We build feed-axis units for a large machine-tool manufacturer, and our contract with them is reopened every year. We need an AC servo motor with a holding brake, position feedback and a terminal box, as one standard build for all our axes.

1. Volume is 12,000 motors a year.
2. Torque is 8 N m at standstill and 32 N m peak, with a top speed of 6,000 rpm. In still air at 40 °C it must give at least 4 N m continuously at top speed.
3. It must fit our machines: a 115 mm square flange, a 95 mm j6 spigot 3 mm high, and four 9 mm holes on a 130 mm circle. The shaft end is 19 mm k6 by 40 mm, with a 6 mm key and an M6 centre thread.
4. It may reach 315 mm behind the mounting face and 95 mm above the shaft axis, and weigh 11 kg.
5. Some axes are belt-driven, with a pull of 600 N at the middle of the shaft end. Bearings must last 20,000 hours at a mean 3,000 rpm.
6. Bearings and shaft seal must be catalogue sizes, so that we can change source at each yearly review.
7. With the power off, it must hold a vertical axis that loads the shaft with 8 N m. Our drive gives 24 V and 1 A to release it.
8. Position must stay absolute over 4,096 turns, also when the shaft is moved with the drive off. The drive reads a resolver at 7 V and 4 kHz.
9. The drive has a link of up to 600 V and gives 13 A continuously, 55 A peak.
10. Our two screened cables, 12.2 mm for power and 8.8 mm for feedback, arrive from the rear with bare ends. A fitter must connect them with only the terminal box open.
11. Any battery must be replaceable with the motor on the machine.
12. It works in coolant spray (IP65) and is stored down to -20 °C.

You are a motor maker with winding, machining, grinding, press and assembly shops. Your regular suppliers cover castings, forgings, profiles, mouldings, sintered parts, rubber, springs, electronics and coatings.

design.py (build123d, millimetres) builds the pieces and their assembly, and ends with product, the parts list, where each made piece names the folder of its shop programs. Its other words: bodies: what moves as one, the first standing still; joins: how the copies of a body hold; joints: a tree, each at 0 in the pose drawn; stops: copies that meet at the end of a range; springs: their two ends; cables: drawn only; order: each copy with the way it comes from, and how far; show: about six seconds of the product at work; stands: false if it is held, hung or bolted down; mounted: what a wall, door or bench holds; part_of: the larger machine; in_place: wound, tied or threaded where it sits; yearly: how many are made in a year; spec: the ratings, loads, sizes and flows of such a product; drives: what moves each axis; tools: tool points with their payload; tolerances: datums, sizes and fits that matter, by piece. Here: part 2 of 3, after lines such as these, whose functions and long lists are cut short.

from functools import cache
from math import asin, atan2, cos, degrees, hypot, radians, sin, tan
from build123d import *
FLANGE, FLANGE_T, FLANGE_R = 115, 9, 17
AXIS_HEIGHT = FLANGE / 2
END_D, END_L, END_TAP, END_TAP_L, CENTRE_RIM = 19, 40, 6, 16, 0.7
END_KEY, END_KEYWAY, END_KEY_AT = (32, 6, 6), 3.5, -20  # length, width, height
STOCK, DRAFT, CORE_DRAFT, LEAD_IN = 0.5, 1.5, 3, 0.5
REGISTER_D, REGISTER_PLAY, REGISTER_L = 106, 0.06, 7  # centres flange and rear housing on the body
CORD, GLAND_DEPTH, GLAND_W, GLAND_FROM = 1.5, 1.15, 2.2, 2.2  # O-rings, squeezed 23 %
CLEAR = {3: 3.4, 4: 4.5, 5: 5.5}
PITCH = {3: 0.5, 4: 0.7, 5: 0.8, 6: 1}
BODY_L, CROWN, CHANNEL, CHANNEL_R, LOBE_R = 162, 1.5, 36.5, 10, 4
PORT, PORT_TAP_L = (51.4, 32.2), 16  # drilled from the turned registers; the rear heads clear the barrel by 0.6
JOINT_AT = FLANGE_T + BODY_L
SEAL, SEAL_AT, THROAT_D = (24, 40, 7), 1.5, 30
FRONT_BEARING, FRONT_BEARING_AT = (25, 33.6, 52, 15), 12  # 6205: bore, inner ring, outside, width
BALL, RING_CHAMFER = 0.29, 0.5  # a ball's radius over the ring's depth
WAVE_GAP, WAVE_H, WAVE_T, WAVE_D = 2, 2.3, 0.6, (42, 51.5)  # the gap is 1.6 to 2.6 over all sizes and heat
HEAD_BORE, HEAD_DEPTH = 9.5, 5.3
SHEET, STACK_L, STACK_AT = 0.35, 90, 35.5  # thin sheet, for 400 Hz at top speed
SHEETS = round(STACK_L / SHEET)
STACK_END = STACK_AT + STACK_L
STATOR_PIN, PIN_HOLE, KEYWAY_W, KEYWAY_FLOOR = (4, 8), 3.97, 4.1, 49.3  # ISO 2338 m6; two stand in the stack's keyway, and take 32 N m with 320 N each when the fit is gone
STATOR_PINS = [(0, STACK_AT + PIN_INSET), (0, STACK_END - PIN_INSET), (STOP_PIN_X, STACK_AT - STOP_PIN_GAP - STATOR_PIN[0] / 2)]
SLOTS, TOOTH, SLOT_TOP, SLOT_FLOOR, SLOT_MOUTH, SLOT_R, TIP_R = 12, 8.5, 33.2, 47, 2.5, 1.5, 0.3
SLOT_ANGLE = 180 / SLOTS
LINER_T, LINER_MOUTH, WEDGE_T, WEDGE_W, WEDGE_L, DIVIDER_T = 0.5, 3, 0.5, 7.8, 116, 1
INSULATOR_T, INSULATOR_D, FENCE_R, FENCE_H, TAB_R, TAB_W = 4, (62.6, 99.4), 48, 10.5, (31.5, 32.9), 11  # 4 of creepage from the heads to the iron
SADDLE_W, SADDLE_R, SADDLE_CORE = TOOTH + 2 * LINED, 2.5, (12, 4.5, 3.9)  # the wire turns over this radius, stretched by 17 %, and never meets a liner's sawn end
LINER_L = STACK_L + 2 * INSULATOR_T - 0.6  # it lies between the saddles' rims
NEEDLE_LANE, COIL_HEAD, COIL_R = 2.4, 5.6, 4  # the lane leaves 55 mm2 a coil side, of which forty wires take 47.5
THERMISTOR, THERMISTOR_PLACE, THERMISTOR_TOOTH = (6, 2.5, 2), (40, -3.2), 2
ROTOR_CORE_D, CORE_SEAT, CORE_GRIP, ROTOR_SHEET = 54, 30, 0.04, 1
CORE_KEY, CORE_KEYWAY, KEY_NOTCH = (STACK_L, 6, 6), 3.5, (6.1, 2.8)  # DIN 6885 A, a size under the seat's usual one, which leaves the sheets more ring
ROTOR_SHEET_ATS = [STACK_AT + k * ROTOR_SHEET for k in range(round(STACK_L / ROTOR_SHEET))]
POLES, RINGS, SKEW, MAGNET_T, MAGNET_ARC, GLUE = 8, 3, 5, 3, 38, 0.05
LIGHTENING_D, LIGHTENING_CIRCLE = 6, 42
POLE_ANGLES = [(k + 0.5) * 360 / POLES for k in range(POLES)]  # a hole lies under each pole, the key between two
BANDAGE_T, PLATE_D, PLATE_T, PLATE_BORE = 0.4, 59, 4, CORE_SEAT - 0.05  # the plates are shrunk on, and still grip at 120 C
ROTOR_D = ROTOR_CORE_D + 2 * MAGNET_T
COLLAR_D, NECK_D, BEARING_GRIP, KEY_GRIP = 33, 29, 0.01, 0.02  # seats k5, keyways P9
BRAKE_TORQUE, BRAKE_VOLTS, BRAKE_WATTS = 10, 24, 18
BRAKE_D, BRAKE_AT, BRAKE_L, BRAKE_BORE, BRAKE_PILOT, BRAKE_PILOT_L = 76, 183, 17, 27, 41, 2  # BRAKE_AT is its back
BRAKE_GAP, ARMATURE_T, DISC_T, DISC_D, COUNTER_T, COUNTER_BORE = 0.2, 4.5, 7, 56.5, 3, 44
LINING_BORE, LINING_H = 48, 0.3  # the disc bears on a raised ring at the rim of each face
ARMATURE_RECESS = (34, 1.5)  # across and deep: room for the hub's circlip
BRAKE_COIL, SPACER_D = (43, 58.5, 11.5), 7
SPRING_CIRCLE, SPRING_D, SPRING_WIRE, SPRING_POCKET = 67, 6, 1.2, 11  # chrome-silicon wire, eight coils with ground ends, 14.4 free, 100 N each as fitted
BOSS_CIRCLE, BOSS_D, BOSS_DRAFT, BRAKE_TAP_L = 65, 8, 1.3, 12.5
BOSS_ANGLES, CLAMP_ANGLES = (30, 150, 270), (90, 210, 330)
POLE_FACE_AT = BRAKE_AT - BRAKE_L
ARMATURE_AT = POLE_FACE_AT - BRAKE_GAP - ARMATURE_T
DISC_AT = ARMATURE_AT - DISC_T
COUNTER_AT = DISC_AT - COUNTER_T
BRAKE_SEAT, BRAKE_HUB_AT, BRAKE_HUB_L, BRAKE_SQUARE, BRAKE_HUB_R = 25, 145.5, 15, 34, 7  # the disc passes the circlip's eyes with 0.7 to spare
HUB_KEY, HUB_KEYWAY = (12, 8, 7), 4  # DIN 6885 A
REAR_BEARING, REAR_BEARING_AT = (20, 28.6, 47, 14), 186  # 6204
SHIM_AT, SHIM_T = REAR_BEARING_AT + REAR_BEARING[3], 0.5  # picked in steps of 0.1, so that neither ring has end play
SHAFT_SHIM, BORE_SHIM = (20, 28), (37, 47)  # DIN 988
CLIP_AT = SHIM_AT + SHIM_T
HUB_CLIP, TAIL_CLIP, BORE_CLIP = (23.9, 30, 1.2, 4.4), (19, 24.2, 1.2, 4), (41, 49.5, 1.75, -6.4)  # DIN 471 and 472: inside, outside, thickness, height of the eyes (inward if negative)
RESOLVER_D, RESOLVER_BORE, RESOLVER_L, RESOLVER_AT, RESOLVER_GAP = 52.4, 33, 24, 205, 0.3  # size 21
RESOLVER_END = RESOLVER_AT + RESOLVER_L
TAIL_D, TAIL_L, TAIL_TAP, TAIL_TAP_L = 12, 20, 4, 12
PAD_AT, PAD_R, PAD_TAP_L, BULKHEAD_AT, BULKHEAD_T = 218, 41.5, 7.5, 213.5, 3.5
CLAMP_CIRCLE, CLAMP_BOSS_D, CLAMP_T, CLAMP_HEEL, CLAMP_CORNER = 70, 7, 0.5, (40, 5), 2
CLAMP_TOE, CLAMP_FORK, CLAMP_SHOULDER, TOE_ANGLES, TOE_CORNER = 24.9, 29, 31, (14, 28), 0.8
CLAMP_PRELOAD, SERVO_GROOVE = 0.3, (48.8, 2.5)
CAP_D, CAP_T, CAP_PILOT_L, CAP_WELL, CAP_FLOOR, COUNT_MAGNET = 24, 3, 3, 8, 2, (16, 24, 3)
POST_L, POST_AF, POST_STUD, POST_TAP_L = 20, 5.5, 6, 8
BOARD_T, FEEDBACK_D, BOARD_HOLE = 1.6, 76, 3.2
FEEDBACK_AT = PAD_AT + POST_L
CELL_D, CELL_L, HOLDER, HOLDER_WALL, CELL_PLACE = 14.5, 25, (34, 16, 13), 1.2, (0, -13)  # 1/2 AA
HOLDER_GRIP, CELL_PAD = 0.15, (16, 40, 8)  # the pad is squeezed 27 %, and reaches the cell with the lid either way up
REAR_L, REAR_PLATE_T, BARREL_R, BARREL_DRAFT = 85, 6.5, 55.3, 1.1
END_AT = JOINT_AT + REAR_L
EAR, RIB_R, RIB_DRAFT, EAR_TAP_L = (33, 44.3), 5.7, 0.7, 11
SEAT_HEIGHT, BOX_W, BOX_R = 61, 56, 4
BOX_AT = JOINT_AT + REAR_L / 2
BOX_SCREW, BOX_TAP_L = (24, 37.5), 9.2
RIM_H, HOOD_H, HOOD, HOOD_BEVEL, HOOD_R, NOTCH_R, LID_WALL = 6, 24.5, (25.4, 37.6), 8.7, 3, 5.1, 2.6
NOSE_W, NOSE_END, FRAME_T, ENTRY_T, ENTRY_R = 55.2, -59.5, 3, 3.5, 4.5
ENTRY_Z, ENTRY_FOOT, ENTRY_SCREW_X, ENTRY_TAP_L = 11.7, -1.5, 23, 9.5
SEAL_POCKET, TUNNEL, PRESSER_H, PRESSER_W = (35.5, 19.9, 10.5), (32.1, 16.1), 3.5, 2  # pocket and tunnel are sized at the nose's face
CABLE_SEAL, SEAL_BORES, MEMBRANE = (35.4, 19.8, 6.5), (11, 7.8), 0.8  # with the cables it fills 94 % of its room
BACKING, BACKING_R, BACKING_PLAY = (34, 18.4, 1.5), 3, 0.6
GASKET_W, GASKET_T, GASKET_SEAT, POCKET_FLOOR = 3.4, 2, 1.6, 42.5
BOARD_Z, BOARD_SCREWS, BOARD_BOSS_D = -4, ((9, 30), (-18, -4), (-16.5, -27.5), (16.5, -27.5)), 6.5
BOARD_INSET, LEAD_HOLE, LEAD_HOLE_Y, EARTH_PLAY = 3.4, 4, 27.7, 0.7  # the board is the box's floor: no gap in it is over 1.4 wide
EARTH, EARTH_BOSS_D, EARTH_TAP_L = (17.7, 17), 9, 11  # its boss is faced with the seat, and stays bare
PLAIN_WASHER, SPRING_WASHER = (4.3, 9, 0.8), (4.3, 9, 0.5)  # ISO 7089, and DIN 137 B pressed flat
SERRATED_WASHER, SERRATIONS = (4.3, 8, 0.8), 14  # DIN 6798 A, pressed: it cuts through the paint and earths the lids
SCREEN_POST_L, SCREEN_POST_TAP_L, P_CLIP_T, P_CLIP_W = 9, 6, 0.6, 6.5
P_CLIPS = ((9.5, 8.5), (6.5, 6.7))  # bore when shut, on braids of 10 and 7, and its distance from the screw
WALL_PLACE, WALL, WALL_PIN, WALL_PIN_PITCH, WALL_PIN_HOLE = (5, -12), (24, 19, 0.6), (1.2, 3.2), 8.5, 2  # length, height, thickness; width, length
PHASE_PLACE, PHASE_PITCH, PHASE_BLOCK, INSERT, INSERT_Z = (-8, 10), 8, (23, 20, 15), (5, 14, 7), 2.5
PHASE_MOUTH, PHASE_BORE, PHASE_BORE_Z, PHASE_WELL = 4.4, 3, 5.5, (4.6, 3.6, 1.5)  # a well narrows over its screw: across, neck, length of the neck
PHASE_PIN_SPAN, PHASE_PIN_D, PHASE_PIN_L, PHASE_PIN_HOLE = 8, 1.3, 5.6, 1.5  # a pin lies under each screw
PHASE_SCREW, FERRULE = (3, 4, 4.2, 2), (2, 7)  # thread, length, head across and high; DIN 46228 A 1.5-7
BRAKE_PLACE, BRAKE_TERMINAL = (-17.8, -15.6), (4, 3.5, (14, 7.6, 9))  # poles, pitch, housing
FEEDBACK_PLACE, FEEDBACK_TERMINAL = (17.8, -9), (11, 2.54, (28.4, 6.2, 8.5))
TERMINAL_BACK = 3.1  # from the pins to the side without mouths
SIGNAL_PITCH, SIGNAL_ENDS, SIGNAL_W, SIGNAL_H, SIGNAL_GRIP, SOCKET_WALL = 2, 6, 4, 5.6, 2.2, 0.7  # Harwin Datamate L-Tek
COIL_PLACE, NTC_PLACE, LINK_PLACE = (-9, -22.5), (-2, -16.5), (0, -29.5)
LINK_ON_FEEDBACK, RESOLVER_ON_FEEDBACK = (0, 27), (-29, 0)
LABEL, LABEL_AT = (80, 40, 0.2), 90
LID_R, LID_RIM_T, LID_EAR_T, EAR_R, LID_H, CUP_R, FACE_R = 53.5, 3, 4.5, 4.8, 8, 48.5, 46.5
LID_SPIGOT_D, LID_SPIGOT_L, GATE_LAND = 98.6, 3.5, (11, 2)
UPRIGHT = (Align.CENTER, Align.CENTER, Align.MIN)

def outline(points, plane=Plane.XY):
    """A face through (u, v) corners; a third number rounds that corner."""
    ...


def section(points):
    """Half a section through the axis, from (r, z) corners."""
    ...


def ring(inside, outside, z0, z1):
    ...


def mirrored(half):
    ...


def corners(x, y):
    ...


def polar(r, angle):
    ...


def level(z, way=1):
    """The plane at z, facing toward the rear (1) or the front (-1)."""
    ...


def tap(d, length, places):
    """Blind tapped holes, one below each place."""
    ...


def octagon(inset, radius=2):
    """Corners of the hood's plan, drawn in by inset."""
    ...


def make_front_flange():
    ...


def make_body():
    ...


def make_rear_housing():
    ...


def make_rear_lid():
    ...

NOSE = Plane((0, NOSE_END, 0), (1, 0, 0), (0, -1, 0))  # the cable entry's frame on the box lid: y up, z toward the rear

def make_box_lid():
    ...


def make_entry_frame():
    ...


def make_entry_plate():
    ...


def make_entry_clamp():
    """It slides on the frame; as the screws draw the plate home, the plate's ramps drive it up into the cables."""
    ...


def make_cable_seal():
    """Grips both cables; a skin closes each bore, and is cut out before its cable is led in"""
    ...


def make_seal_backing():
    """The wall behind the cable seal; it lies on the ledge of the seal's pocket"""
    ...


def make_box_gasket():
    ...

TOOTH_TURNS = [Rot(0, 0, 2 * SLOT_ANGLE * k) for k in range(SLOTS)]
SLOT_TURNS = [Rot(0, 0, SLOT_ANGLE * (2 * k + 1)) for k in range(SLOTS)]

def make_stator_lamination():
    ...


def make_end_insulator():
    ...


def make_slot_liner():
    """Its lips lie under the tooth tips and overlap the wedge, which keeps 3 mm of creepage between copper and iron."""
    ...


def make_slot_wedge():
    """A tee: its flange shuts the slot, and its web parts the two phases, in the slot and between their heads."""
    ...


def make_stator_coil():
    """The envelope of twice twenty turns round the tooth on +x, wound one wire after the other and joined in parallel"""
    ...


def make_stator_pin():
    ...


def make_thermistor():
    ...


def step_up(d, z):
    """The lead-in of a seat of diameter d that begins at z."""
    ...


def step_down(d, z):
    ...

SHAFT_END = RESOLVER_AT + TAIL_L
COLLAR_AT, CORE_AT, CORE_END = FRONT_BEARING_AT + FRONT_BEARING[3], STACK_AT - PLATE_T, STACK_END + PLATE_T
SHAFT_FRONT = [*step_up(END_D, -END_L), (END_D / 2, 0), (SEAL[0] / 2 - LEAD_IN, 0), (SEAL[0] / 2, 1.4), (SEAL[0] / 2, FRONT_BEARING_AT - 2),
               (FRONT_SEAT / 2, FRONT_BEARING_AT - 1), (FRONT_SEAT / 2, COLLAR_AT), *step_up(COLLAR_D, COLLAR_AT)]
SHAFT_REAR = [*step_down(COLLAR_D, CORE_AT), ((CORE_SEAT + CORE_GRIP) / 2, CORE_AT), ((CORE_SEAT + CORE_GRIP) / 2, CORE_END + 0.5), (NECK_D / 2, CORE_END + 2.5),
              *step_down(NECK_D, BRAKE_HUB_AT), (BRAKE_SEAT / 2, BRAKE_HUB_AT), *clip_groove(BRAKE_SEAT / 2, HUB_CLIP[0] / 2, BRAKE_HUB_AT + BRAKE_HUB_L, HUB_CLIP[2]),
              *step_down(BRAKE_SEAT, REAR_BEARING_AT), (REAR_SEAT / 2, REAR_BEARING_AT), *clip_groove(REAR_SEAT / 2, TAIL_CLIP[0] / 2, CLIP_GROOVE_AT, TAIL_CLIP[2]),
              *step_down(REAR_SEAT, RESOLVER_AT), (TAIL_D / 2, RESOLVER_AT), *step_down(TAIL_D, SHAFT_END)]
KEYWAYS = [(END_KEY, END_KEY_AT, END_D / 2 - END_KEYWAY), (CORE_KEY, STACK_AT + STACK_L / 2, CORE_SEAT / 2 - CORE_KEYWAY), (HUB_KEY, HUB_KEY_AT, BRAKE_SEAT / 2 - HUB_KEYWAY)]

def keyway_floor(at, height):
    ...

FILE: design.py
@cache
def make_shaft():
    with BuildPart() as shaft:
        revolve(section([(0, -END_L), *SHAFT_FRONT, *SHAFT_REAR, (0, SHAFT_END)]), Axis.Z)
        for (length, width, height), at, floor in KEYWAYS:
            with BuildSketch(keyway_floor(at, floor)):
                SlotOverall(length, width - KEY_GRIP)
            extrude(amount=height, mode=Mode.SUBTRACT)
        for d, length, end in ((END_TAP, END_TAP_L, level(-END_L, -1)), (TAIL_TAP, TAIL_TAP_L, level(SHAFT_END))):
            with Locations(end):
                CounterSinkHole(d / 2, d / 2 + CENTRE_RIM, length, 60)
            add(tap(d, length, [end.location]), mode=Mode.SUBTRACT)
    return shaft.part


@cache
def make_key(length, width, height):
    with BuildPart() as key:
        with BuildSketch():
            SlotOverall(length, width)
        extrude(amount=height)
    return key.part


CORE_NOTCH = mirrored([(KEY_NOTCH[0] / 2, CORE_SEAT / 2 - 3), (KEY_NOTCH[0] / 2, CORE_SEAT / 2 + KEY_NOTCH[1], TIP_R)])


@cache
def make_rotor_lamination():
    notch = outline(CORE_NOTCH)
    with BuildPart() as sheet:
        with BuildSketch():
            Circle(ROTOR_CORE_D / 2 - GLUE)
            Circle(CORE_SEAT / 2, mode=Mode.SUBTRACT)
            add(notch, mode=Mode.SUBTRACT)
            with Locations(*[polar(LIGHTENING_CIRCLE / 2, a) for a in POLE_ANGLES]):
                Circle(LIGHTENING_D / 2, mode=Mode.SUBTRACT)
        extrude(amount=ROTOR_SHEET)
    return sheet.part


@cache
def make_balancing_plate():
    bore, rim = PLATE_BORE / 2, PLATE_D / 2
    with BuildPart() as plate:
        revolve(section([(bore + LEAD_IN, 0), (rim, 0), (rim, PLATE_T), (bore + LEAD_IN, PLATE_T), (bore, PLATE_T - LEAD_IN), (bore, LEAD_IN)]), Axis.Z)
    return plate.part


@cache
def make_magnet():
    with BuildPart() as magnet:
        revolve(ring(ROTOR_CORE_D, ROTOR_D, GLUE, STACK_L / RINGS - GLUE), Axis.Z, MAGNET_ARC)
    return magnet.part


@cache
def make_ring(inside, outside, length):
    """Bandage, spacers, washers, shims, ring magnet and resolver rotor; the brake's coil and springs are drawn as their envelopes"""
    with BuildPart() as part:
        revolve(ring(inside, outside, 0, length), Axis.Z)
    return part.part


CAP_PILOT_D = TAIL_D - 0.05


@cache
def make_magnet_cap():
    """Clamps the resolver's rotor and carries the counting magnet."""
    seat, top = COUNT_MAGNET[0] / 2 - GLUE, CAP_T + COUNT_MAGNET[2]
    with BuildPart() as cap:
        revolve(section([(CLEAR[TAIL_TAP] / 2, -CAP_PILOT_L), *step_up(CAP_PILOT_D, -CAP_PILOT_L), (CAP_PILOT_D / 2, 0), (CAP_D / 2, 0), (CAP_D / 2, CAP_T), (seat, CAP_T),
                         *step_down(2 * seat, top), (CAP_WELL / 2, top), (CAP_WELL / 2, CAP_FLOOR), (CLEAR[TAIL_TAP] / 2, CAP_FLOOR)]), Axis.Z)
    return cap.part


# ---------------------------------------------------------------- bearings and seals

def ball_row(bore, outside, width, play):
    with BuildPart() as row:
        with Locations((0, 0, width / 2)):
            Torus((bore + outside) / 4, BALL * (outside - bore) / 2 + play)
    return row.part


@cache
def make_inner_ring(bore, shoulder, outside, width):
    with BuildPart() as inner:
        revolve(ring(bore, shoulder, 0, width), Axis.Z)
        chamfer(inner.edges().filter_by(GeomType.CIRCLE).sort_by(SortBy.RADIUS)[:2], RING_CHAMFER)
        add(ball_row(bore, outside, width, 0.02), mode=Mode.SUBTRACT)
    return inner.part


@cache
def make_outer_ring(bore, shoulder, outside, width):
    """One piece with the row of balls, the cage and both shields"""
    with BuildPart() as outer:
        revolve(ring(shoulder + 0.4, outside, 0, width), Axis.Z)
        chamfer(outer.edges().filter_by(GeomType.CIRCLE).sort_by(SortBy.RADIUS)[-2:], RING_CHAMFER)
        add(ball_row(bore, outside, width, 0))
    return outer.part


@cache
def make_wave_washer():
    """Three waves, 3.5 high when free, drawn only 0.3 higher than its gap"""
    rise = (WAVE_H - WAVE_T) / 2
    rims = [Edge.make_spline([Vector(*polar(d / 2, a), rise * (1 + cos(radians(3 * a)))) for a in range(0, 360, 15)], periodic=True) for d in WAVE_D]
    with BuildPart() as washer:
        add(Solid.extrude(Face.make_surface_from_curves(*rims), (0, 0, WAVE_T)))
    return washer.part


@cache
def make_circlip(inside, outside, thickness, height):
    """Of even width between its two eyes"""
    eye, gap = abs(height) / 2 - 0.2, (2 if height > 0 else 10)
    circle = inside / 2 + height - eye if height > 0 else outside / 2 + height + eye
    half = degrees(asin((gap / 2 + eye) / circle))
    with BuildPart() as clip:
        revolve(Rot(0, 0, half) * ring(inside, outside, 0, thickness), Axis.Z, 360 - 2 * half)
        with Locations(polar(circle, -half), polar(circle, half)):
            Cylinder(eye, thickness, align=UPRIGHT)
            Hole(1)
    return clip.part


@cache
def make_shaft_seal():
    bore, rim, width = SEAL[0] / 2, SEAL[1] / 2, SEAL[2]
    with BuildPart() as seal:
        revolve(section([(rim, 0), (rim, width), (bore + 0.8, width), (bore + 0.8, 4.5), (bore - 0.2, 2.6), (bore - 0.2, 2.2), (bore + 1, 1), (bore + 2.8, 1),
                         (bore + 2.8, width - 2), (rim - 2, width - 2), (rim - 2, 0)]), Axis.Z)
    return seal.part


@cache
def make_o_ring(bore):
    with BuildPart() as seal:
        Torus((bore + CORD) / 2, CORD / 2)
    return seal.part


# ---------------------------------------------------------------- brake

BOSSES = [polar(BOSS_CIRCLE / 2, a) for a in BOSS_ANGLES]
SPRINGS = [polar(SPRING_CIRCLE / 2, a + off) for a in BOSS_ANGLES for off in (40, 80)]


@cache
def make_brake_body():
    with BuildPart() as magnet:
        revolve(section([(BRAKE_BORE / 2, 0), (BRAKE_D / 2, 0), (BRAKE_D / 2, BRAKE_L), ((BRAKE_PILOT - REGISTER_PLAY) / 2, BRAKE_L),
                         *step_down(BRAKE_PILOT - REGISTER_PLAY, BRAKE_L + BRAKE_PILOT_L), (BRAKE_BORE / 2, BRAKE_L + BRAKE_PILOT_L)]), Axis.Z)
        revolve(ring(*BRAKE_COIL[:2], 0, BRAKE_COIL[2]), Axis.Z, mode=Mode.SUBTRACT)
        with Locations(*BOSSES):
            Hole(CLEAR[4] / 2)
        with Locations(*SPRINGS):
            Cylinder(SPRING_D / 2 + 0.2, SPRING_POCKET, align=UPRIGHT, mode=Mode.SUBTRACT)
    return magnet.part


@cache
def make_brake_plate(bore, thickness, hole):
    """The counter plate, and the armature's blank."""
    with BuildPart() as plate:
        revolve(ring(bore, BRAKE_D, 0, thickness), Axis.Z)
        with Locations(*BOSSES):
            Hole(hole / 2)
    return plate.part


@cache
def make_brake_armature():
    """It slides on the spacers, and covers both of the magnet's poles."""
    with BuildPart() as armature:
        add(make_brake_plate(BRAKE_BORE, ARMATURE_T, SPACER_D + 0.1))
        Cylinder(ARMATURE_RECESS[0] / 2, ARMATURE_RECESS[1], align=UPRIGHT, mode=Mode.SUBTRACT)
    return armature.part


@cache
def make_brake_disc():
    with BuildPart() as disc:
        with BuildSketch(level(LINING_H)):
            Circle(DISC_D / 2)
            RectangleRounded(BRAKE_SQUARE + 0.1, BRAKE_SQUARE + 0.1, BRAKE_HUB_R, rotation=45, mode=Mode.SUBTRACT)
        extrude(amount=DISC_T - 2 * LINING_H)
        chamfer(disc.faces().sort_by(Axis.Z)[0].inner_wires()[0].edges(), LEAD_IN)
        revolve(ring(LINING_BORE, DISC_D, 0, DISC_T), Axis.Z)
    return disc.part


@cache
def make_brake_hub():
    with BuildPart() as hub:
        with BuildSketch():
            RectangleRounded(BRAKE_SQUARE, BRAKE_SQUARE, BRAKE_HUB_R, rotation=45)
            Circle(BRAKE_SEAT / 2, mode=Mode.SUBTRACT)
            Rectangle(HUB_KEY[1], BRAKE_SEAT / 2 - HUB_KEYWAY + HUB_KEY[2] + 0.3, align=(Align.CENTER, Align.MIN), mode=Mode.SUBTRACT)
        extrude(amount=BRAKE_HUB_L)
        chamfer(hub.faces().sort_by(Axis.Z)[-1].outer_wire().edges(), 1)
    return hub.part


# ---------------------------------------------------------------- feedback

@cache
def make_resolver_stator():
    groove = PAD_AT + CLAMP_PRELOAD - RESOLVER_AT
    with BuildPart() as stator:
        revolve(ring(RESOLVER_BORE, RESOLVER_D - 0.02, 0, RESOLVER_L), Axis.Z)
        revolve(ring(SERVO_GROOVE[0], RESOLVER_D, groove, groove + SERVO_GROOVE[1]), Axis.Z, mode=Mode.SUBTRACT)
    return stator.part


CLAMP_SCREWS = [polar(CLAMP_CIRCLE / 2, a) for a in CLAMP_ANGLES]
CLAMP_HALF = [(*CLAMP_HEEL, CLAMP_CORNER), (*polar(CLAMP_SHOULDER, TOE_ANGLES[1]), CLAMP_CORNER), (*polar(CLAMP_TOE, TOE_ANGLES[1]), TOE_CORNER),
              (*polar(CLAMP_TOE, TOE_ANGLES[0]), TOE_CORNER), (*polar(CLAMP_FORK, TOE_ANGLES[0]), TOE_CORNER)]
CLAMP_PLAN = [*CLAMP_HALF, *[(x, -y, r) for x, y, r in reversed(CLAMP_HALF)]]


@cache
def make_resolver_clamp():
    """A spring fork, screwed flat on the housing; the flank of the resolver's groove lifts its two toes, which press with 48 N at 580 MPa, and with 19 N at the least."""
    with BuildPart() as tab:
        extrude(outline(CLAMP_PLAN), CLAMP_T)
        with Locations((CLAMP_CIRCLE / 2, 0)):
            Hole(CLEAR[3] / 2)
    return tab.part


@cache
def make_post(length, tapped_l):
    with BuildPart() as post:
        with BuildSketch():
            RegularPolygon(POST_AF / 2, 6, major_radius=False)
        extrude(amount=length)
        revolve(ring(0, 3, -POST_STUD, 0), Axis.Z)
        revolve(ring(0, 3, length - tapped_l, length), Axis.Z, mode=Mode.SUBTRACT)
    return post.part


@cache
def make_feedback_board():
    with BuildPart() as board:
        Cylinder(FEEDBACK_D / 2, BOARD_T, align=UPRIGHT)
        with Locations(*BOSSES):
            Hole(BOARD_HOLE / 2)
    return board.part


BOARD_PLAN = [p[:2] for p in octagon(BOARD_INSET)]
PHASE_XS = [PHASE_PLACE[0] + k * PHASE_PITCH for k in (-1, 0, 1)]


@cache
def make_connector_board():
    with BuildPart() as board:
        extrude(outline(BOARD_PLAN), BOARD_T)
        with BuildSketch():
            SlotCenterPoint((EARTH[0] + EARTH_BOSS_D, EARTH[1]), EARTH, EARTH_BOSS_D + 2 * EARTH_PLAY)
        extrude(amount=BOARD_T, mode=Mode.SUBTRACT)
        with Locations(*BOARD_SCREWS):
            Hole(BOARD_HOLE / 2)
        with Locations(*[(x, LEAD_HOLE_Y) for x in PHASE_XS]):
            Hole(LEAD_HOLE / 2)
        with Locations(PHASE_PLACE), GridLocations(PHASE_PITCH, PHASE_PIN_SPAN, 3, 2):
            Hole(PHASE_PIN_HOLE / 2)
        with Locations(WALL_PLACE), GridLocations(0, WALL_PIN_PITCH, 1, 3):
            Hole(WALL_PIN_HOLE / 2)
    return board.part


WALL_PINS = [(k * WALL_PIN_PITCH + side * WALL_PIN[0] / 2, y, WALL[2] / 2) for k in (-1, 0, 1) for side, y in ((-1, 0), (-1, -WALL_PIN[1]), (1, -WALL_PIN[1]), (1, 0))]
WALL_PLAN = [(-WALL[0] / 2, 0, 1), *WALL_PINS, (WALL[0] / 2, 0, 1), (WALL[0] / 2, WALL[1], 3), (-WALL[0] / 2, WALL[1], 3)]


@cache
def make_screen_wall():
    with BuildPart() as wall:
        extrude(outline(WALL_PLAN), WALL[2])
    return wall.part


@cache
def make_p_clip(bore, reach):
    """Drawn shut, its two tabs as one; the screw is only slackened to pass the cable through"""
    with BuildPart() as clip:
        with BuildSketch():
            Circle(P_CLIP_W / 2)
            Rectangle(reach, P_CLIP_W, align=(Align.MIN, Align.CENTER))
            Circle(CLEAR[3] / 2, mode=Mode.SUBTRACT)
        extrude(amount=2 * P_CLIP_T)
        with Locations((reach, 0, P_CLIP_T + bore / 2)):
            Cylinder(bore / 2 + P_CLIP_T, P_CLIP_W, rotation=(90, 0, 0))
            Cylinder(bore / 2, P_CLIP_W, rotation=(90, 0, 0), mode=Mode.SUBTRACT)
    return clip.part


CELL_AXIS = CELL_D / 2 + 1.5


@cache
def make_cell_holder():
    """A floor, two ends that carry the contacts, and a sprung cradle; ends and cradle are drawn into the cell by their preload."""
    with BuildPart() as holder:
        Box(HOLDER[0], HOLDER[1], HOLDER_WALL, align=UPRIGHT)
        with GridLocations(CELL_L + HOLDER_WALL - 2 * HOLDER_GRIP, 0, 2, 1):
            Box(HOLDER_WALL, HOLDER[1] / 2, HOLDER[2], align=UPRIGHT)
        with BuildSketch(Plane.YZ):
            with Locations((0, CELL_AXIS)):
                Circle(CELL_D / 2 + HOLDER_WALL)
                Ellipse(CELL_D / 2 - HOLDER_GRIP, CELL_D / 2, mode=Mode.SUBTRACT)
            with Locations((0, CELL_AXIS + 2.5)):
                Rectangle(2 * CELL_D, CELL_D, align=(Align.CENTER, Align.MIN), mode=Mode.SUBTRACT)
        extrude(amount=CELL_L / 5, both=True)
    return holder.part


@cache
def make_cell():
    with BuildPart() as cell:
        Cylinder(CELL_D / 2, CELL_L, rotation=(0, 90, 0))
        fillet(cell.edges().filter_by(GeomType.CIRCLE), 0.6)
    return cell.part


@cache
def make_cell_pad():
    with BuildPart() as pad:
        Box(*CELL_PAD, align=UPRIGHT)
    return pad.part


def signal_size(poles, rows=1):
    return SIGNAL_PITCH * (poles // rows - 1) + SIGNAL_ENDS, SIGNAL_PITCH * (rows - 1) + SIGNAL_W, SIGNAL_H


def mouth(length, width, plane):
    """The keyed opening of a socket: one corner is cut off, so that its plug goes in one way only."""
    x, y = length / 2 - SOCKET_WALL, width / 2 - SOCKET_WALL
    return outline([(-x, -y), (x, -y), (x, y - 1), (x - 1, y), (-x, y)], plane)


@cache
def make_socket(length, width, height):
    """The housing only, without its contacts and latch"""
    with BuildPart() as socket:
        Box(length, width, height, align=UPRIGHT)
        extrude(mouth(length, width, level(height / 4)), height, mode=Mode.SUBTRACT)
    return socket.part


@cache
def make_plug(length, width, height, grip):
    with BuildPart() as plug:
        extrude(mouth(length, width, level(height / 4)), height * 3 / 4)
        with Locations((0, 0, height)):
            Box(length, width, grip, align=UPRIGHT)
    return plug.part


@cache
def make_screw_terminal(poles, pitch, housing):
    """The housing only, with a mouth toward -y and a screw well for each core"""
    length, width, height = housing
    with BuildPart() as terminal:
        with Locations((0, TERMINAL_BACK - width / 2)):
            Box(length, width, height, align=UPRIGHT)
        with Locations((0, TERMINAL_BACK - width, height / 3)), GridLocations(pitch, 0, poles, 1):
            Box(0.7 * pitch, width, 0.8 * pitch, mode=Mode.SUBTRACT)
        with Locations((0, 0, height)), GridLocations(pitch, 0, poles, 1):
            Cylinder(0.4 * pitch, height / 2, mode=Mode.SUBTRACT)
    return terminal.part


@cache
def make_phase_block():
    """Three shut cells, each with a mouth at both ends: the winding's lead enters at the front, the drive's core at the rear."""
    top = INSERT_Z + INSERT[2]
    with BuildPart() as block:
        Box(*PHASE_BLOCK, align=UPRIGHT)
        with Locations((0, 0, INSERT_Z)), GridLocations(PHASE_PITCH, 0, 3, 1):
            Box(*INSERT, align=UPRIGHT, mode=Mode.SUBTRACT)
        with Locations((0, 0, PHASE_BORE_Z)), GridLocations(PHASE_PITCH, 0, 3, 1):
            Cylinder(PHASE_MOUTH / 2, PHASE_BLOCK[1], rotation=(90, 0, 0), mode=Mode.SUBTRACT)
        with Locations((0, 0, top)), GridLocations(PHASE_PITCH, PHASE_PIN_SPAN, 3, 2):
            Cylinder(PHASE_WELL[0] / 2, PHASE_BLOCK[2] - PHASE_WELL[2] - top, align=UPRIGHT, mode=Mode.SUBTRACT)
            Cylinder(PHASE_WELL[1] / 2, PHASE_BLOCK[2], align=UPRIGHT, mode=Mode.SUBTRACT)
            Hole(PHASE_PIN_D / 2)
    return block.part


@cache
def make_phase_terminal():
    """The block's brass insert, with its bore, two threads and two solder pins."""
    with BuildPart() as insert:
        Box(*INSERT, align=UPRIGHT)
        with Locations((0, 0, PHASE_BORE_Z - INSERT_Z)):
            Cylinder(PHASE_BORE / 2, INSERT[1], rotation=(90, 0, 0), mode=Mode.SUBTRACT)
            with GridLocations(0, PHASE_PIN_SPAN, 1, 2):
                Cylinder(PHASE_SCREW[0] / 2, INSERT[2], align=UPRIGHT, mode=Mode.SUBTRACT)
        with BuildSketch():
            with GridLocations(0, PHASE_PIN_SPAN, 1, 2):
                Circle(PHASE_PIN_D / 2)
        extrude(amount=-PHASE_PIN_L)
    return insert.part


@cache
def make_phase_screw():
    d, length, across, high = PHASE_SCREW
    with BuildPart() as screw:
        revolve(section([*shank(d, length), (across / 2, 0), (across / 2, high), (0, high)]), Axis.Z)
        with Locations((0, 0, high)):
            Box(across + 1, 0.8, high, mode=Mode.SUBTRACT)
    return screw.part


@cache
def make_ferrule():
    """Crimped shut on its lead."""
    with BuildPart() as ferrule:
        Cylinder(FERRULE[0] / 2, FERRULE[1], align=UPRIGHT)
    return ferrule.part


@cache
def make_serrated_washer():
    """Its teeth are drawn flat"""
    inside, outside, thickness = SERRATED_WASHER
    with BuildPart() as washer:
        with BuildSketch():
            Circle(outside / 2)
            Circle(inside / 2, mode=Mode.SUBTRACT)
            with PolarLocations(outside / 2, SERRATIONS):
                Rectangle(1.8, 0.3, mode=Mode.SUBTRACT)
        extrude(amount=thickness)
    return washer.part


@cache
def make_rating_plate():
    length, width, thickness = LABEL
    crown_r = (CHANNEL ** 2 + CROWN ** 2) / (2 * CROWN)
    with BuildPart() as label:
        with BuildSketch():
            with Locations((crown_r, 0)):
                Circle(crown_r + thickness)
                Circle(crown_r, mode=Mode.SUBTRACT)
            Rectangle(width, width, mode=Mode.INTERSECT)
        extrude(amount=length / 2, both=True)
    return label.part


# ---------------------------------------------------------------- screws

PAN_HEAD = {3: (5.6, 2.4), 4: (8, 3.1), 5: (9.5, 3.7)}  # ISO 7045
CAP_HEAD = {4: (7, 4, 3), 5: (8.5, 5, 4)}  # ISO 4762: across, high, key
LOW_HEAD, LID_SCREW_L = (7, 2.8, 2.5), 14  # DIN 7984 M4


def shank(d, length):
    return [(0, -length), (0.38 * d, -length), (d / 2, 0.12 * d - length), (d / 2, 0)]


@cache
def make_pan_screw(d, length):
    across, high = PAN_HEAD[d]
    with BuildPart() as screw:
        revolve(section([*shank(d, length), (across / 2, 0), (across / 2, high, 0.58 * high), (0, high)]), Axis.Z)
        for turn in (0, 90):
            extrude(Rot(0, 0, turn) * section([(-0.55 * d, high), (-0.15 * d, 0.3 * high), (0.15 * d, 0.3 * high), (0.55 * d, high)]), 0.11 * d, both=True, mode=Mode.SUBTRACT)
    return screw.part


@cache
def make_cap_screw(d, length, head=None):
    across, high, key = head or CAP_HEAD[d]
    with BuildPart() as screw:
        revolve(section([*shank(d, length), (across / 2, 0), (across / 2, high - 0.1 * d), (0.45 * across, high), (0, high)]), Axis.Z)
        with BuildSketch(level(high - 0.55 * d)):
            RegularPolygon(key / 2, 6, major_radius=False)
        extrude(amount=d, mode=Mode.SUBTRACT)
    return screw.part


# ---------------------------------------------------------------- places

def on_axis(at):
    """The frame of a round piece whose own origin lies that far behind the mounting face."""
    return Location((0, -at, AXIS_HEIGHT), (90, 0, 0))


FORWARD = Rot(180, 0, 0)
BOX = Pos(0, -BOX_AT, AXIS_HEIGHT + SEAT_HEIGHT)
ENTRY = BOX * NOSE.location
BOARD_TOP, BOARD_UNDER = BOX * Pos(0, 0, BOARD_Z + BOARD_T), BOX * Pos(0, 0, BOARD_Z)
FEEDBACK_TOP = on_axis(FEEDBACK_AT + BOARD_T)
PHASE_POLES = [BOARD_TOP * Pos(x, PHASE_PLACE[1]) for x in PHASE_XS]
FERRULE_Z, FERRULE_END = PHASE_BORE_Z - (PHASE_BORE - FERRULE[0]) / 2, FERRULE[1] + 0.5  # it lies on the floor of its bore
PHASE_SCREW_Z = FERRULE_Z + FERRULE[0] / 2 + PHASE_SCREW[1]
SCREEN_SEATS = [BOARD_TOP * Pos(x, y, SCREEN_POST_L) for x, y in BOARD_SCREWS[2:]]

COIL_JACK, NTC_JACK = (BOARD_UNDER * Pos(*place) * FORWARD for place in (COIL_PLACE, NTC_PLACE))
LINK_JACKS = [BOARD_UNDER * Pos(*LINK_PLACE) * FORWARD, FEEDBACK_TOP * Pos(*LINK_ON_FEEDBACK)]
RESOLVER_JACK = FEEDBACK_TOP * Pos(*RESOLVER_ON_FEEDBACK) * Rot(0, 0, 90)
HEAD_AT = STACK_END + INSULATOR_T + SADDLE_R + COIL_HEAD
MAGNET_PLACES = [[on_axis(STACK_AT + row * STACK_L / RINGS) * Rot(0, 0, angle + (row - 1) * SKEW - MAGNET_ARC / 2)
                  for row in range(RINGS) for angle in POLE_ANGLES[south::2]] for south in (0, 1)]
REGISTER_O_RING, LID_O_RING = 103, 97  # the lid's is stretched 1.6 % on the spigot, and comes off with the lid
GLAND_MIDDLE = GLAND_FROM + GLAND_W / 2
LID_SEATS = [on_axis(END_AT + LID_EAR_T) * Pos(x, y) for x, y in corners(*EAR)]
BOX_SEATS = [BOX * Pos(x, y, RIM_H) for x, y in corners(*BOX_SCREW)]
ENTRY_SEATS = [ENTRY * Pos(x, ENTRY_Z, FRAME_T + ENTRY_T) for x in (-ENTRY_SCREW_X, ENTRY_SCREW_X)]
ON_WASHER = Pos(0, 0, SERRATED_WASHER[2])

if __name__ == "__main__":
    assembly = Compound(children=[
        on_axis(0) * make_front_flange(),  # Front flange-1
        on_axis(FLANGE_T) * make_body(),  # Body-1
        on_axis(JOINT_AT) * make_rear_housing(),  # Rear housing-1
        on_axis(END_AT) * make_rear_lid(),  # Rear lid-1
        *[on_axis(HEAD_DEPTH) * Pos(x, y) * FORWARD * make_cap_screw(5, 16) for x, y in corners(*PORT)],  # Flange screw, thread lock
        *[on_axis(JOINT_AT + REAR_PLATE_T) * Pos(x, y) * make_pan_screw(5, 20) for x, y in corners(*PORT)],  # Housing screw, thread lock
        *[seat * ON_WASHER * make_cap_screw(4, LID_SCREW_L, LOW_HEAD) for seat in LID_SEATS],  # Rear lid screw
        *[seat * make_serrated_washer() for seat in LID_SEATS + BOX_SEATS + ENTRY_SEATS],  # Serrated washer
        *[on_axis(root + GLAND_MIDDLE) * make_o_ring(REGISTER_D - GLAND_DEPTH - CORD) for root in (FLANGE_T, JOINT_AT)],  # Register O-ring
        on_axis(END_AT - GLAND_DEPTH / 2) * make_o_ring(LID_SPIGOT_D - 0.1),  # Lid O-ring-1
        on_axis(SEAL_AT) * make_shaft_seal(),  # Shaft seal-1
        on_axis(LABEL_AT) * Pos(-FLANGE / 2, 0) * make_rating_plate(),  # Rating plate-1

        *[on_axis(STACK_AT + k * STACK_L / SHEETS) * make_stator_lamination() for k in range(SHEETS)],  # Stator lamination
        *[on_axis(at) * Pos(x, -KEYWAY_FLOOR) * Rot(90, 0, 0) * make_stator_pin() for x, at in STATOR_PINS],  # Stator pin
        on_axis(STACK_AT) * FORWARD * make_end_insulator(),  # End insulator-1
        on_axis(STACK_END) * make_end_insulator(),  # End insulator-2
        *[on_axis(STACK_AT + (STACK_L - LINER_L) / 2) * turn * make_slot_liner() for turn in SLOT_TURNS],  # Slot liner
        *[on_axis(STACK_AT + STACK_L / 2) * turn * make_stator_coil() for turn in TOOTH_TURNS],  # Stator coil
        *[on_axis(STACK_AT + (STACK_L - WEDGE_L) / 2) * turn * make_slot_wedge() for turn in SLOT_TURNS],  # Slot wedge
        on_axis(HEAD_AT) * TOOTH_TURNS[THERMISTOR_TOOTH] * Pos(*THERMISTOR_PLACE) * make_thermistor(),  # Thermistor-1

        on_axis(0) * make_shaft(),  # Shaft-1
        on_axis(0) * keyway_floor(*KEYWAYS[0][1:]).location * make_key(*END_KEY),  # Shaft key-1
        on_axis(0) * keyway_floor(*KEYWAYS[1][1:]).location * make_key(*CORE_KEY),  # Core key-1
        *[on_axis(at) * make_balancing_plate() for at in (CORE_AT, STACK_END)],  # Balancing plate
        *[on_axis(at) * make_rotor_lamination() for at in ROTOR_SHEET_ATS],  # Rotor lamination
        *[place * make_magnet() for place in MAGNET_PLACES[0]],  # Rotor magnet north
        *[place * make_magnet() for place in MAGNET_PLACES[1]],  # Rotor magnet south
        on_axis(STACK_AT) * make_ring(ROTOR_D, ROTOR_D + 2 * BANDAGE_T, STACK_L),  # Rotor bandage-1

        on_axis(FRONT_BEARING_AT - (WAVE_GAP + WAVE_H) / 2) * make_wave_washer(),  # Wave washer-1
        on_axis(FRONT_BEARING_AT) * make_inner_ring(*FRONT_BEARING),  # Front bearing inner ring-1
        on_axis(FRONT_BEARING_AT) * make_outer_ring(*FRONT_BEARING),  # Front bearing outer ring-1
        on_axis(REAR_BEARING_AT) * make_inner_ring(*REAR_BEARING),  # Rear bearing inner ring-1
        on_axis(REAR_BEARING_AT) * make_outer_ring(*REAR_BEARING),  # Rear bearing outer ring-1
        on_axis(SHIM_AT) * make_ring(SHAFT_SHIM[0] + 0.1, SHAFT_SHIM[1], SHIM_T),  # Shaft shim-1
        on_axis(SHIM_AT) * make_ring(BORE_SHIM[0], BORE_SHIM[1] - 0.1, SHIM_T),  # Bore shim-1
        on_axis(CLIP_AT) * make_circlip(*TAIL_CLIP),  # Shaft circlip-1
        on_axis(CLIP_AT) * make_circlip(*BORE_CLIP),  # Bore circlip-1

        on_axis(0) * keyway_floor(*KEYWAYS[2][1:]).location * make_key(*HUB_KEY),  # Hub key-1
        on_axis(BRAKE_HUB_AT) * make_brake_hub(),  # Brake hub-1
        on_axis(BRAKE_HUB_AT + BRAKE_HUB_L) * make_circlip(*HUB_CLIP),  # Hub circlip-1
        on_axis(POLE_FACE_AT) * make_brake_body(),  # Brake body-1
        on_axis(POLE_FACE_AT + 0.5) * make_ring(*BRAKE_COIL[:2], BRAKE_COIL[2] - 0.5),  # Brake coil-1
        *[on_axis(POLE_FACE_AT - BRAKE_GAP) * Pos(x, y) * make_ring(SPRING_D - 2 * SPRING_WIRE, SPRING_D, SPRING_POCKET + BRAKE_GAP) for x, y in SPRINGS],  # Brake spring
        on_axis(ARMATURE_AT) * make_brake_armature(),  # Brake armature-1
        on_axis(DISC_AT) * make_brake_disc(),  # Brake disc-1
        *[on_axis(DISC_AT) * Pos(x, y) * make_ring(CLEAR[4], SPACER_D, POLE_FACE_AT - DISC_AT) for x, y in BOSSES],  # Brake spacer
        on_axis(COUNTER_AT) * make_brake_plate(COUNTER_BORE, COUNTER_T, CLEAR[4]),  # Brake counter plate-1
        *[on_axis(COUNTER_AT) * Pos(x, y) * FORWARD * make_cap_screw(4, 40) for x, y in BOSSES],  # Brake screw, thread lock

        on_axis(RESOLVER_AT) * make_resolver_stator(),  # Resolver stator-1
        on_axis(RESOLVER_AT) * make_ring(TAIL_D, RESOLVER_BORE - 2 * RESOLVER_GAP, RESOLVER_L),  # Resolver rotor-1
        *[on_axis(PAD_AT) * Rot(0, 0, a) * make_resolver_clamp() for a in CLAMP_ANGLES],  # Resolver clamp
        *[on_axis(PAD_AT + CLAMP_T) * Pos(x, y) * make_pan_screw(3, 6) for x, y in CLAMP_SCREWS],  # Clamp screw, thread lock
        on_axis(RESOLVER_END) * make_magnet_cap(),  # Magnet cap-1
        on_axis(RESOLVER_END + CAP_T) * make_ring(*COUNT_MAGNET),  # Counting magnet-1
        on_axis(RESOLVER_END + CAP_FLOOR) * make_cap_screw(TAIL_TAP, 16),  # Tail screw, thread lock-1
        *[on_axis(PAD_AT) * Pos(x, y) * make_post(POST_L, POST_TAP_L) for x, y in BOSSES],  # Board post
        on_axis(FEEDBACK_AT) * make_feedback_board(),  # Feedback board-1
        *[FEEDBACK_TOP * Pos(x, y) * make_pan_screw(3, 6) for x, y in BOSSES],  # Board screw, thread lock
        FEEDBACK_TOP * Pos(*CELL_PLACE) * make_cell_holder(),  # Cell holder-1
        FEEDBACK_TOP * Pos(*CELL_PLACE, CELL_AXIS) * make_cell(),  # Lithium cell-1
        on_axis(END_AT + LID_H - LID_WALL) * FORWARD * make_cell_pad(),  # Cell pad-1
        RESOLVER_JACK * make_socket(*signal_size(6)),  # Resolver socket-1
        RESOLVER_JACK * make_plug(*signal_size(6), SIGNAL_GRIP),  # Resolver plug-1
        *[jack * make_socket(*signal_size(10, 2)) for jack in LINK_JACKS],  # Link socket
        *[jack * make_plug(*signal_size(10, 2), SIGNAL_GRIP) for jack in LINK_JACKS],  # Link plug

        BOARD_UNDER * make_connector_board(),  # Connector board-1
        *[BOARD_TOP * Pos(x, y) * make_pan_screw(3, 6) for x, y in BOARD_SCREWS[:2]],  # Board screw, thread lock
        *[BOARD_TOP * Pos(x, y) * make_post(SCREEN_POST_L, SCREEN_POST_TAP_L) for x, y in BOARD_SCREWS[2:]],  # Screen post, thread lock
        SCREEN_SEATS[0] * make_p_clip(*P_CLIPS[0]),  # Power screen clamp-1
        SCREEN_SEATS[1] * Rot(0, 0, 180) * make_p_clip(*P_CLIPS[1]),  # Feedback screen clamp-1
        *[seat * Pos(0, 0, 2 * P_CLIP_T) * make_pan_screw(3, 6) for seat in SCREEN_SEATS],  # Screen screw
        BOARD_TOP * Pos(*WALL_PLACE) * Plane.YZ.offset(-WALL[2] / 2).location * make_screen_wall(),  # Screen wall-1
        BOARD_TOP * Pos(*PHASE_PLACE) * make_phase_block(),  # Phase block-1
        *[pole * Pos(0, 0, INSERT_Z) * make_phase_terminal() for pole in PHASE_POLES],  # Phase terminal
        *[pole * Pos(0, side * PHASE_PIN_SPAN / 2, PHASE_SCREW_Z) * make_phase_screw() for pole in PHASE_POLES for side in (1, -1)],  # Phase screw
        *[pole * Pos(0, FERRULE_END, FERRULE_Z) * Rot(90, 0, 0) * make_ferrule() for pole in PHASE_POLES],  # Phase ferrule
        BOARD_TOP * Pos(*BRAKE_PLACE) * Rot(0, 0, 90) * make_screw_terminal(*BRAKE_TERMINAL),  # Brake supply terminal-1
        BOARD_TOP * Pos(*FEEDBACK_PLACE) * Rot(0, 0, -90) * make_screw_terminal(*FEEDBACK_TERMINAL),  # Feedback terminal-1
        COIL_JACK * make_socket(*signal_size(2)),  # Brake socket-1
        COIL_JACK * make_plug(*signal_size(2), SIGNAL_GRIP),  # Brake plug-1
        NTC_JACK * make_socket(*signal_size(3)),  # Thermistor socket-1
        NTC_JACK * make_plug(*signal_size(3), SIGNAL_GRIP),  # Thermistor plug-1
        BOX * Pos(*EARTH) * make_ring(*PLAIN_WASHER),  # Earth washer-1
        BOX * Pos(*EARTH, PLAIN_WASHER[2]) * make_ring(*SPRING_WASHER),  # Earth spring washer-1
        BOX * Pos(*EARTH, PLAIN_WASHER[2] + SPRING_WASHER[2]) * make_pan_screw(4, 10),  # Earth screw-1
        BOX * Pos(0, 0, GASKET_SEAT - GASKET_T) * make_box_gasket(),  # Box gasket-1
        BOX * make_box_lid(),  # Box lid-1
        *[seat * ON_WASHER * make_pan_screw(4, 14) for seat in BOX_SEATS],  # Box screw
        ENTRY * Pos(0, ENTRY_Z, -SEAL_POCKET[2]) * make_seal_backing(),  # Seal backing-1
        ENTRY * Pos(0, ENTRY_Z, -(SEAL_POCKET[2] - BACKING[2] + PRESSER_H + CABLE_SEAL[2]) / 2) * make_cable_seal(),  # Cable seal-1
        ENTRY * make_entry_frame(),  # Entry frame-1
        ENTRY * Pos(0, 0, FRAME_T) * make_entry_clamp(),  # Entry clamp-1
        ENTRY * Pos(0, 0, FRAME_T) * make_entry_plate(),  # Entry plate-1
        *[seat * ON_WASHER * make_pan_screw(4, 14) for seat in ENTRY_SEATS],  # Entry screw
    ])


# ---------------------------------------------------------------- wiring

def point(x, y, at):
    return [x, -at, AXIS_HEIGHT + y]


def wire(d, colour, *stops):
    """A lead through stops of (x, y, at) and its heading there."""
    return {"d": d, "finish": colour, "through": [["stator", point(*p), [w[0], -w[2], w[1]]] for p, w in stops]}


AFT, FORE, UP, DOWN = (0, 0, 1), (0, 0, -1), (0, 1, 0), (0, -1, 0)
COIL_START, COIL_END, JUMPER_D = 43.5, 36, 2  # jumpers and star links are sleeved
JUMPER_ATS = [HEAD_AT + 6.5 + 2.3 * k for k in range(3)]  # each phase has a plane of its own
PHASES = ("W", "V", "U")  # from left to right; fed in the order U, V, W the shaft turns clockwise, seen from the drive end (IEC 60034-8)
PHASE_COLOURS = [{"U": "brown plastic", "V": "black plastic", "W": "grey plastic"}[phase] for phase in PHASES]
SIGNAL_COLOURS = ("red plastic", "blue plastic", "yellow plastic", "green plastic", "white plastic", "black plastic", "brown plastic", "grey plastic", "orange plastic", "violet plastic")
BOARD_Y = SEAT_HEIGHT + BOARD_Z
PLUG_Y, PLUG_AT = BOARD_Y - SIGNAL_H - SIGNAL_GRIP, FEEDBACK_AT + BOARD_T + SIGNAL_H + SIGNAL_GRIP
LANE_Y = 44  # leads pass the brake and the bulkhead at this height
PHASE_TEETH, PHASE_BEND = (4, 3, 2), 8


def pins(middle, poles):
    return [middle + SIGNAL_PITCH * (k - (poles - 1) / 2) for k in range(poles)]


def jumper(tooth):
    """From the end of one coil to the start of the next of its phase, a quarter turn on, between the ends of the two coils that it passes."""
    first, at = 2 * SLOT_ANGLE * tooth, JUMPER_ATS[(tooth + 1) % 3]
    middle, bend = (COIL_START + COIL_END) / 2, degrees((at - HEAD_AT) / COIL_START)
    stops = [((*polar(r, first + turn), at), (*polar(1, first + turn + lean), 0))
             for r, turn, lean in ((COIL_END + 1, 1.2 * bend, 85), (middle, 32, 88), (middle, 60, 88), (COIL_START - 1, 90 - bend, 85))]
    return wire(JUMPER_D, "white plastic", ((*polar(COIL_END, first), HEAD_AT), AFT), *stops, ((*polar(COIL_START, first + 90), HEAD_AT), FORE))


def star_link(tooth):
    angle = 2 * SLOT_ANGLE * tooth
    return wire(JUMPER_D, "white plastic", ((*polar(COIL_END, angle), HEAD_AT), AFT), ((*polar(COIL_END - 1.2, angle / 2), HEAD_AT + 9), (*polar(1, angle / 2 - 90 * tooth), 0)),
                ((COIL_END, 0, HEAD_AT), FORE))


def phase_lead(tooth, x, colour):
    """Over the brake, and up through its hole in the connector board to its ferrule."""
    start = polar(COIL_START, 2 * SLOT_ANGLE * tooth)
    y, block_at = BOARD_Y + BOARD_T + FERRULE_Z, BOX_AT - PHASE_PLACE[1]
    mouth_at = block_at - PHASE_BLOCK[1] / 2
    rise = mouth_at - PHASE_BEND
    return wire(2.6, colour, ((*start, HEAD_AT), AFT), ((*start, COUNTER_AT), AFT), ((x, LANE_Y, rise - PHASE_BEND), AFT), ((x, LANE_Y + PHASE_BEND, rise), UP),
                ((x, y - PHASE_BEND, rise), UP), ((x, y, mouth_at), AFT), ((x, y, block_at - FERRULE_END), AFT))


def auxiliary_lead(start, pin, colour):
    """From the brake or the thermistor, with a bow of slack, over the bulkhead to its plug."""
    x, at, side = pin[0], BOX_AT - pin[1], start[0] / abs(start[0])
    past_brake = [((start[0] + 4, start[1] + 1, along), AFT) for along in (COUNTER_AT, BRAKE_AT)] if start[2] < BRAKE_AT else []
    slack = ((x + 15 * side, start[1] + 3, BRAKE_AT + 13), AFT)
    return wire(1.2, colour, (start, AFT), *past_brake, slack, ((x + 2 * side, LANE_Y, BULKHEAD_AT - 4), AFT), ((x, LANE_Y, at - 5), AFT), ((x, PLUG_Y, at), UP))


def link_lead(x, row, colour):
    """From a pin to the pin of the same number, for which each pair makes half a twist. row: 1 for pins 1 to 5, -1 for pins 6 to 10."""
    y, half = LINK_ON_FEEDBACK[1], row / 2
    return wire(1, colour, ((x, PLUG_Y, BOX_AT - LINK_PLACE[1] + row), DOWN), ((x + half, y + 15 + 0.8 * half, PLUG_AT + 1 + 0.6 * half), (0, -1, 1.5)),
                ((x + half, y + 6, PLUG_AT + 6 - half), DOWN), ((x, y + row, PLUG_AT), FORE))


def resolver_lead(y, colour):
    x, out = RESOLVER_ON_FEEDBACK[0], -FEEDBACK_D / 2 - 3
    return wire(1, colour, ((-21, y, RESOLVER_END), AFT), ((-26, y, RESOLVER_END + 5), (-1, 0, 0)), ((out + 5, y, RESOLVER_END + 5), (-1, 0, 0)), ((out, y, RESOLVER_END + 10), AFT),
                ((out, y, PLUG_AT), AFT), (((out + x) / 2, y, PLUG_AT + 6), (1, 0, 0)), ((x, y, PLUG_AT), FORE))


def thermistor_pin(along):
    place = TOOTH_TURNS[THERMISTOR_TOOTH] * Pos(THERMISTOR_PLACE[0] + along, THERMISTOR_PLACE[1])
    return place.position.X, place.position.Y, HEAD_AT + THERMISTOR[2]


AUX_STARTS = [(-11, 34, BRAKE_AT), (-9, 35, BRAKE_AT), thermistor_pin(-1.5), thermistor_pin(1.5)]
# the thermistor's middle pole is empty, so that the two plugs can't be swapped
AUX_PINS = [*[(x, COIL_PLACE[1]) for x in pins(COIL_PLACE[0], 2)], *[(x, NTC_PLACE[1]) for x in pins(NTC_PLACE[0], 3)[::2]]]
LINK_PINS = [(x, row) for x in pins(LINK_PLACE[0], 5) for row in pins(0, 2)]


# ---------------------------------------------------------------- product

def copies(name, count, first=1):
    return [f"{name}-{k}" for k in range(first, first + count)]


def made(folder, material, finish, **more):
    return {"folder": folder, "material": material, "finish": finish, **more}


def bought(name, material, finish, grams, **more):
    return {"bought": name, "material": material, "finish": finish, "grams": grams, **more}


def spacer(length, tapped_l, grams):
    return bought(f"hexagon spacer M3 x {length}, male and female", "brass", "nickel", grams, threads=[
        {"male": True, "d": 3, "pitch": PITCH[3], "from": [0, 0, 0], "to": [0, 0, -POST_STUD]},
        {"male": False, "d": 3, "pitch": PITCH[3], "from": [0, 0, length], "to": [0, 0, length - tapped_l]}])


def connector(half, poles, grams):
    return bought(f"{half} Harwin Datamate L-Tek, 2 mm, {poles} poles, 3 A, to 125 C", "PPS-GF40", "black plastic", grams)


def screw(size):
    return {"bought": size, "finish": "blackened steel"}


def put(names, way, travel):
    return {"put": names if isinstance(names, list) else [names], "from": way, "travel": travel}


BEHIND, AHEAD, ABOVE, BELOW, FAR_SIDE = [0, -1, 0], [0, 1, 0], [0, 0, 1], [0, 0, -1], [-1, 0, 0]
PAINT = "#232426 paint"
BRAKE = f"spring-applied holding brake, {BRAKE_TORQUE} N m, {BRAKE_VOLTS} V {BRAKE_WATTS} W"
PHASE_TERMINALS = "feed-through terminal block for boards, 3 poles at 8 mm, 2.5 mm2, captive screws, finger-safe, 630 V 24 A, to 130 C"
RESOLVER = "hollow-shaft resolver, size 21, 12 mm bore, 7 V 4 kHz"
STATOR_SHEETS, ROTOR_SHEETS = copies("Stator lamination", SHEETS), copies("Rotor lamination", len(ROTOR_SHEET_ATS))
COILS, LINERS, WEDGES = copies("Stator coil", SLOTS), copies("Slot liner", SLOTS), copies("Slot wedge", SLOTS)
MAGNETS = [copies(f"Rotor magnet {pole}", RINGS * POLES // 2) for pole in ("north", "south")]
MAGNET_ROWS = [[name for pole in MAGNETS for name in pole[row * POLES // 2:(row + 1) * POLES // 2]] for row in range(RINGS)]
BRAKE_PARTS = ["Brake body-1", "Brake coil-1", *copies("Brake spring", len(SPRINGS)), "Brake armature-1", "Brake disc-1", *copies("Brake spacer", 3), "Brake counter plate-1"]
PHASE_BLOCK_PARTS, SIGNAL_TERMINALS = ["Phase block-1", *copies("Phase terminal", 3), *copies("Phase screw", 6)], ["Brake supply terminal-1", "Feedback terminal-1"]
STATOR_PIN_COPIES = copies("Stator pin", len(STATOR_PINS))
BOARD_SOCKETS = ["Brake socket-1", "Thermistor socket-1", "Link socket-1"]

product = {
    "name": "AC servo motor with holding brake and multiturn resolver, 115 mm flange, 8 N m",
    "yearly": 12000,
    "pieces": {
        "Front flange": made("front_flange", "aluminium A380", PAINT),
        "Body": made("body", "aluminium 6063-T6", PAINT),
        "Rear housing": made("rear_housing", "aluminium A380", PAINT),
        "Rear lid": made("rear_lid", "aluminium A380", PAINT),
        "Box lid": made("box_lid", "aluminium A380", PAINT),
        "Entry frame": made("entry_frame", "aluminium A380", PAINT),
        "Entry plate": made("entry_plate", "aluminium A380", PAINT),
        "Entry clamp": made("entry_clamp", "PA6-GF30 V0", "#232426 plastic"),
        "Cable seal": made("cable_seal", "rubber FKM", "black rubber"),
        "Seal backing": made("seal_backing", "stainless steel 304", "stainless steel"),
        "Box gasket": made("box_gasket", "rubber FKM", "black rubber"),
        "Stator lamination": made("stator_lamination", "electrical steel M270-35A", "steel"),
        "End insulator": made("end_insulator", "PPS-GF40", "#d9c9a0 plastic"),
        "Slot liner": made("slot_liner", "PPSU", "#e3c27a plastic"),
        "Slot wedge": made("slot_wedge", "PPSU", "#e3c27a plastic"),
        "Shaft": made("shaft", "steel C45", "steel"),
        "Rotor lamination": made("rotor_lamination", "steel DC01", "steel"),
        "Balancing plate": made("balancing_plate", "aluminium 6061-T6", "aluminium"),
        "Magnet cap": made("magnet_cap", "aluminium 6061-T6", "aluminium"),
        "Resolver clamp": made("resolver_clamp", "stainless spring steel 301", "stainless steel", flexible=True),
        "Screen wall": made("screen_wall", "brass C260", "tin"),
        "Feedback board": made("feedback_board", "FR4", "green"),
        "Connector board": made("connector_board", "FR4", "green"),

        "Stator coil": bought("enamelled copper winding wire, class H, 2 x 1.0 mm, 20 turns", "copper", "copper", 67),
        "Stator pin": {"bought": f"ISO2338 {STATOR_PIN[0]}x{STATOR_PIN[1]}", "material": "stainless steel 304"},
        "Thermistor": bought("winding thermistor in an insulating sleeve, NTC 10 k, to 200 C", "epoxy", "white plastic", 0.06),
        "Rotor magnet north": bought("NdFeB arc magnet N38UH, R30 x R27 x 30, north outside", "NdFeB", "nickel", 12.7),
        "Rotor magnet south": bought("NdFeB arc magnet N38UH, R30 x R27 x 30, south outside", "NdFeB", "nickel", 12.7),
        "Rotor bandage": bought("resin-bonded glass banding tape", "glass fibre", "#d8c98a plastic", 13),
        "Shaft key": bought("parallel key DIN 6885 A 6 x 6 x 32", "steel C45", "steel", 8.7),
        "Core key": bought("parallel key DIN 6885 A 6 x 6 x 90", "steel C45", "steel", 25),
        "Hub key": bought("parallel key DIN 6885 A 8 x 7 x 12", "steel C45", "steel", 4.5),
        # both bearings are ordered with clearance C3, for their k5 seats and the hot shaft, with two shields, and with polyurea grease for 150 C
        "Front bearing inner ring": {"bought": "BEARING 6205", "grams": 38},
        "Front bearing outer ring": {"bought": "BEARING 6205", "grams": 90},
        "Rear bearing inner ring": {"bought": "BEARING 6204", "grams": 30},
        "Rear bearing outer ring": {"bought": "BEARING 6204", "grams": 76},
        "Wave washer": bought("wave spring washer for a 52 mm bearing, 3.5 mm free, 120 N at 2 mm", "spring steel", "blackened steel", 3.3, flexible=True),
        "Shaft shim": bought("shim ring DIN 988 20 x 28, 0.5 thick or as measured", "steel", "steel", 1.2),
        "Bore shim": bought("shim ring DIN 988 37 x 47, 0.5 thick or as measured", "steel", "steel", 2.6),
        "Shaft circlip": bought("circlip DIN 471 20 x 1.2", "spring steel", "blackened steel", 1.5, flexible=True),
        "Hub circlip": bought("circlip DIN 471 25 x 1.2", "spring steel", "blackened steel", 2, flexible=True),
        "Bore circlip": bought("circlip DIN 472 47 x 1.75", "spring steel", "blackened steel", 7, flexible=True),
        "Shaft seal": bought("radial shaft seal DIN 3760 A 24 x 40 x 7, FKM", "rubber FKM", "#5a3a2a rubber", 9),
        "Register O-ring": {"bought": f"ORING {REGISTER_O_RING}x{CORD}", "material": "rubber FKM"},
        "Lid O-ring": {"bought": f"ORING {LID_O_RING}x{CORD}", "material": "rubber FKM"},
        "Brake body": bought(BRAKE, "steel", "zinc steel", 406),
        "Brake coil": bought(BRAKE, "copper", "copper", 73),
        "Brake spring": bought(BRAKE, "spring steel", "steel", 1),
        "Brake armature": bought(BRAKE, "steel", "blackened steel", 132),
        "Brake disc": bought(BRAKE, "friction lining", "#6b5a45 plastic", 18),
        "Brake spacer": bought(BRAKE, "steel", "steel", 2.1),
        "Brake counter plate": bought(BRAKE, "steel", "zinc steel", 70),
        "Brake hub": bought("square brake hub, 25 mm bore with keyway", "steel", "steel", 70),
        "Resolver stator": bought(RESOLVER, "steel", "stainless steel", 170),
        "Resolver rotor": bought(RESOLVER, "steel", "copper", 85),
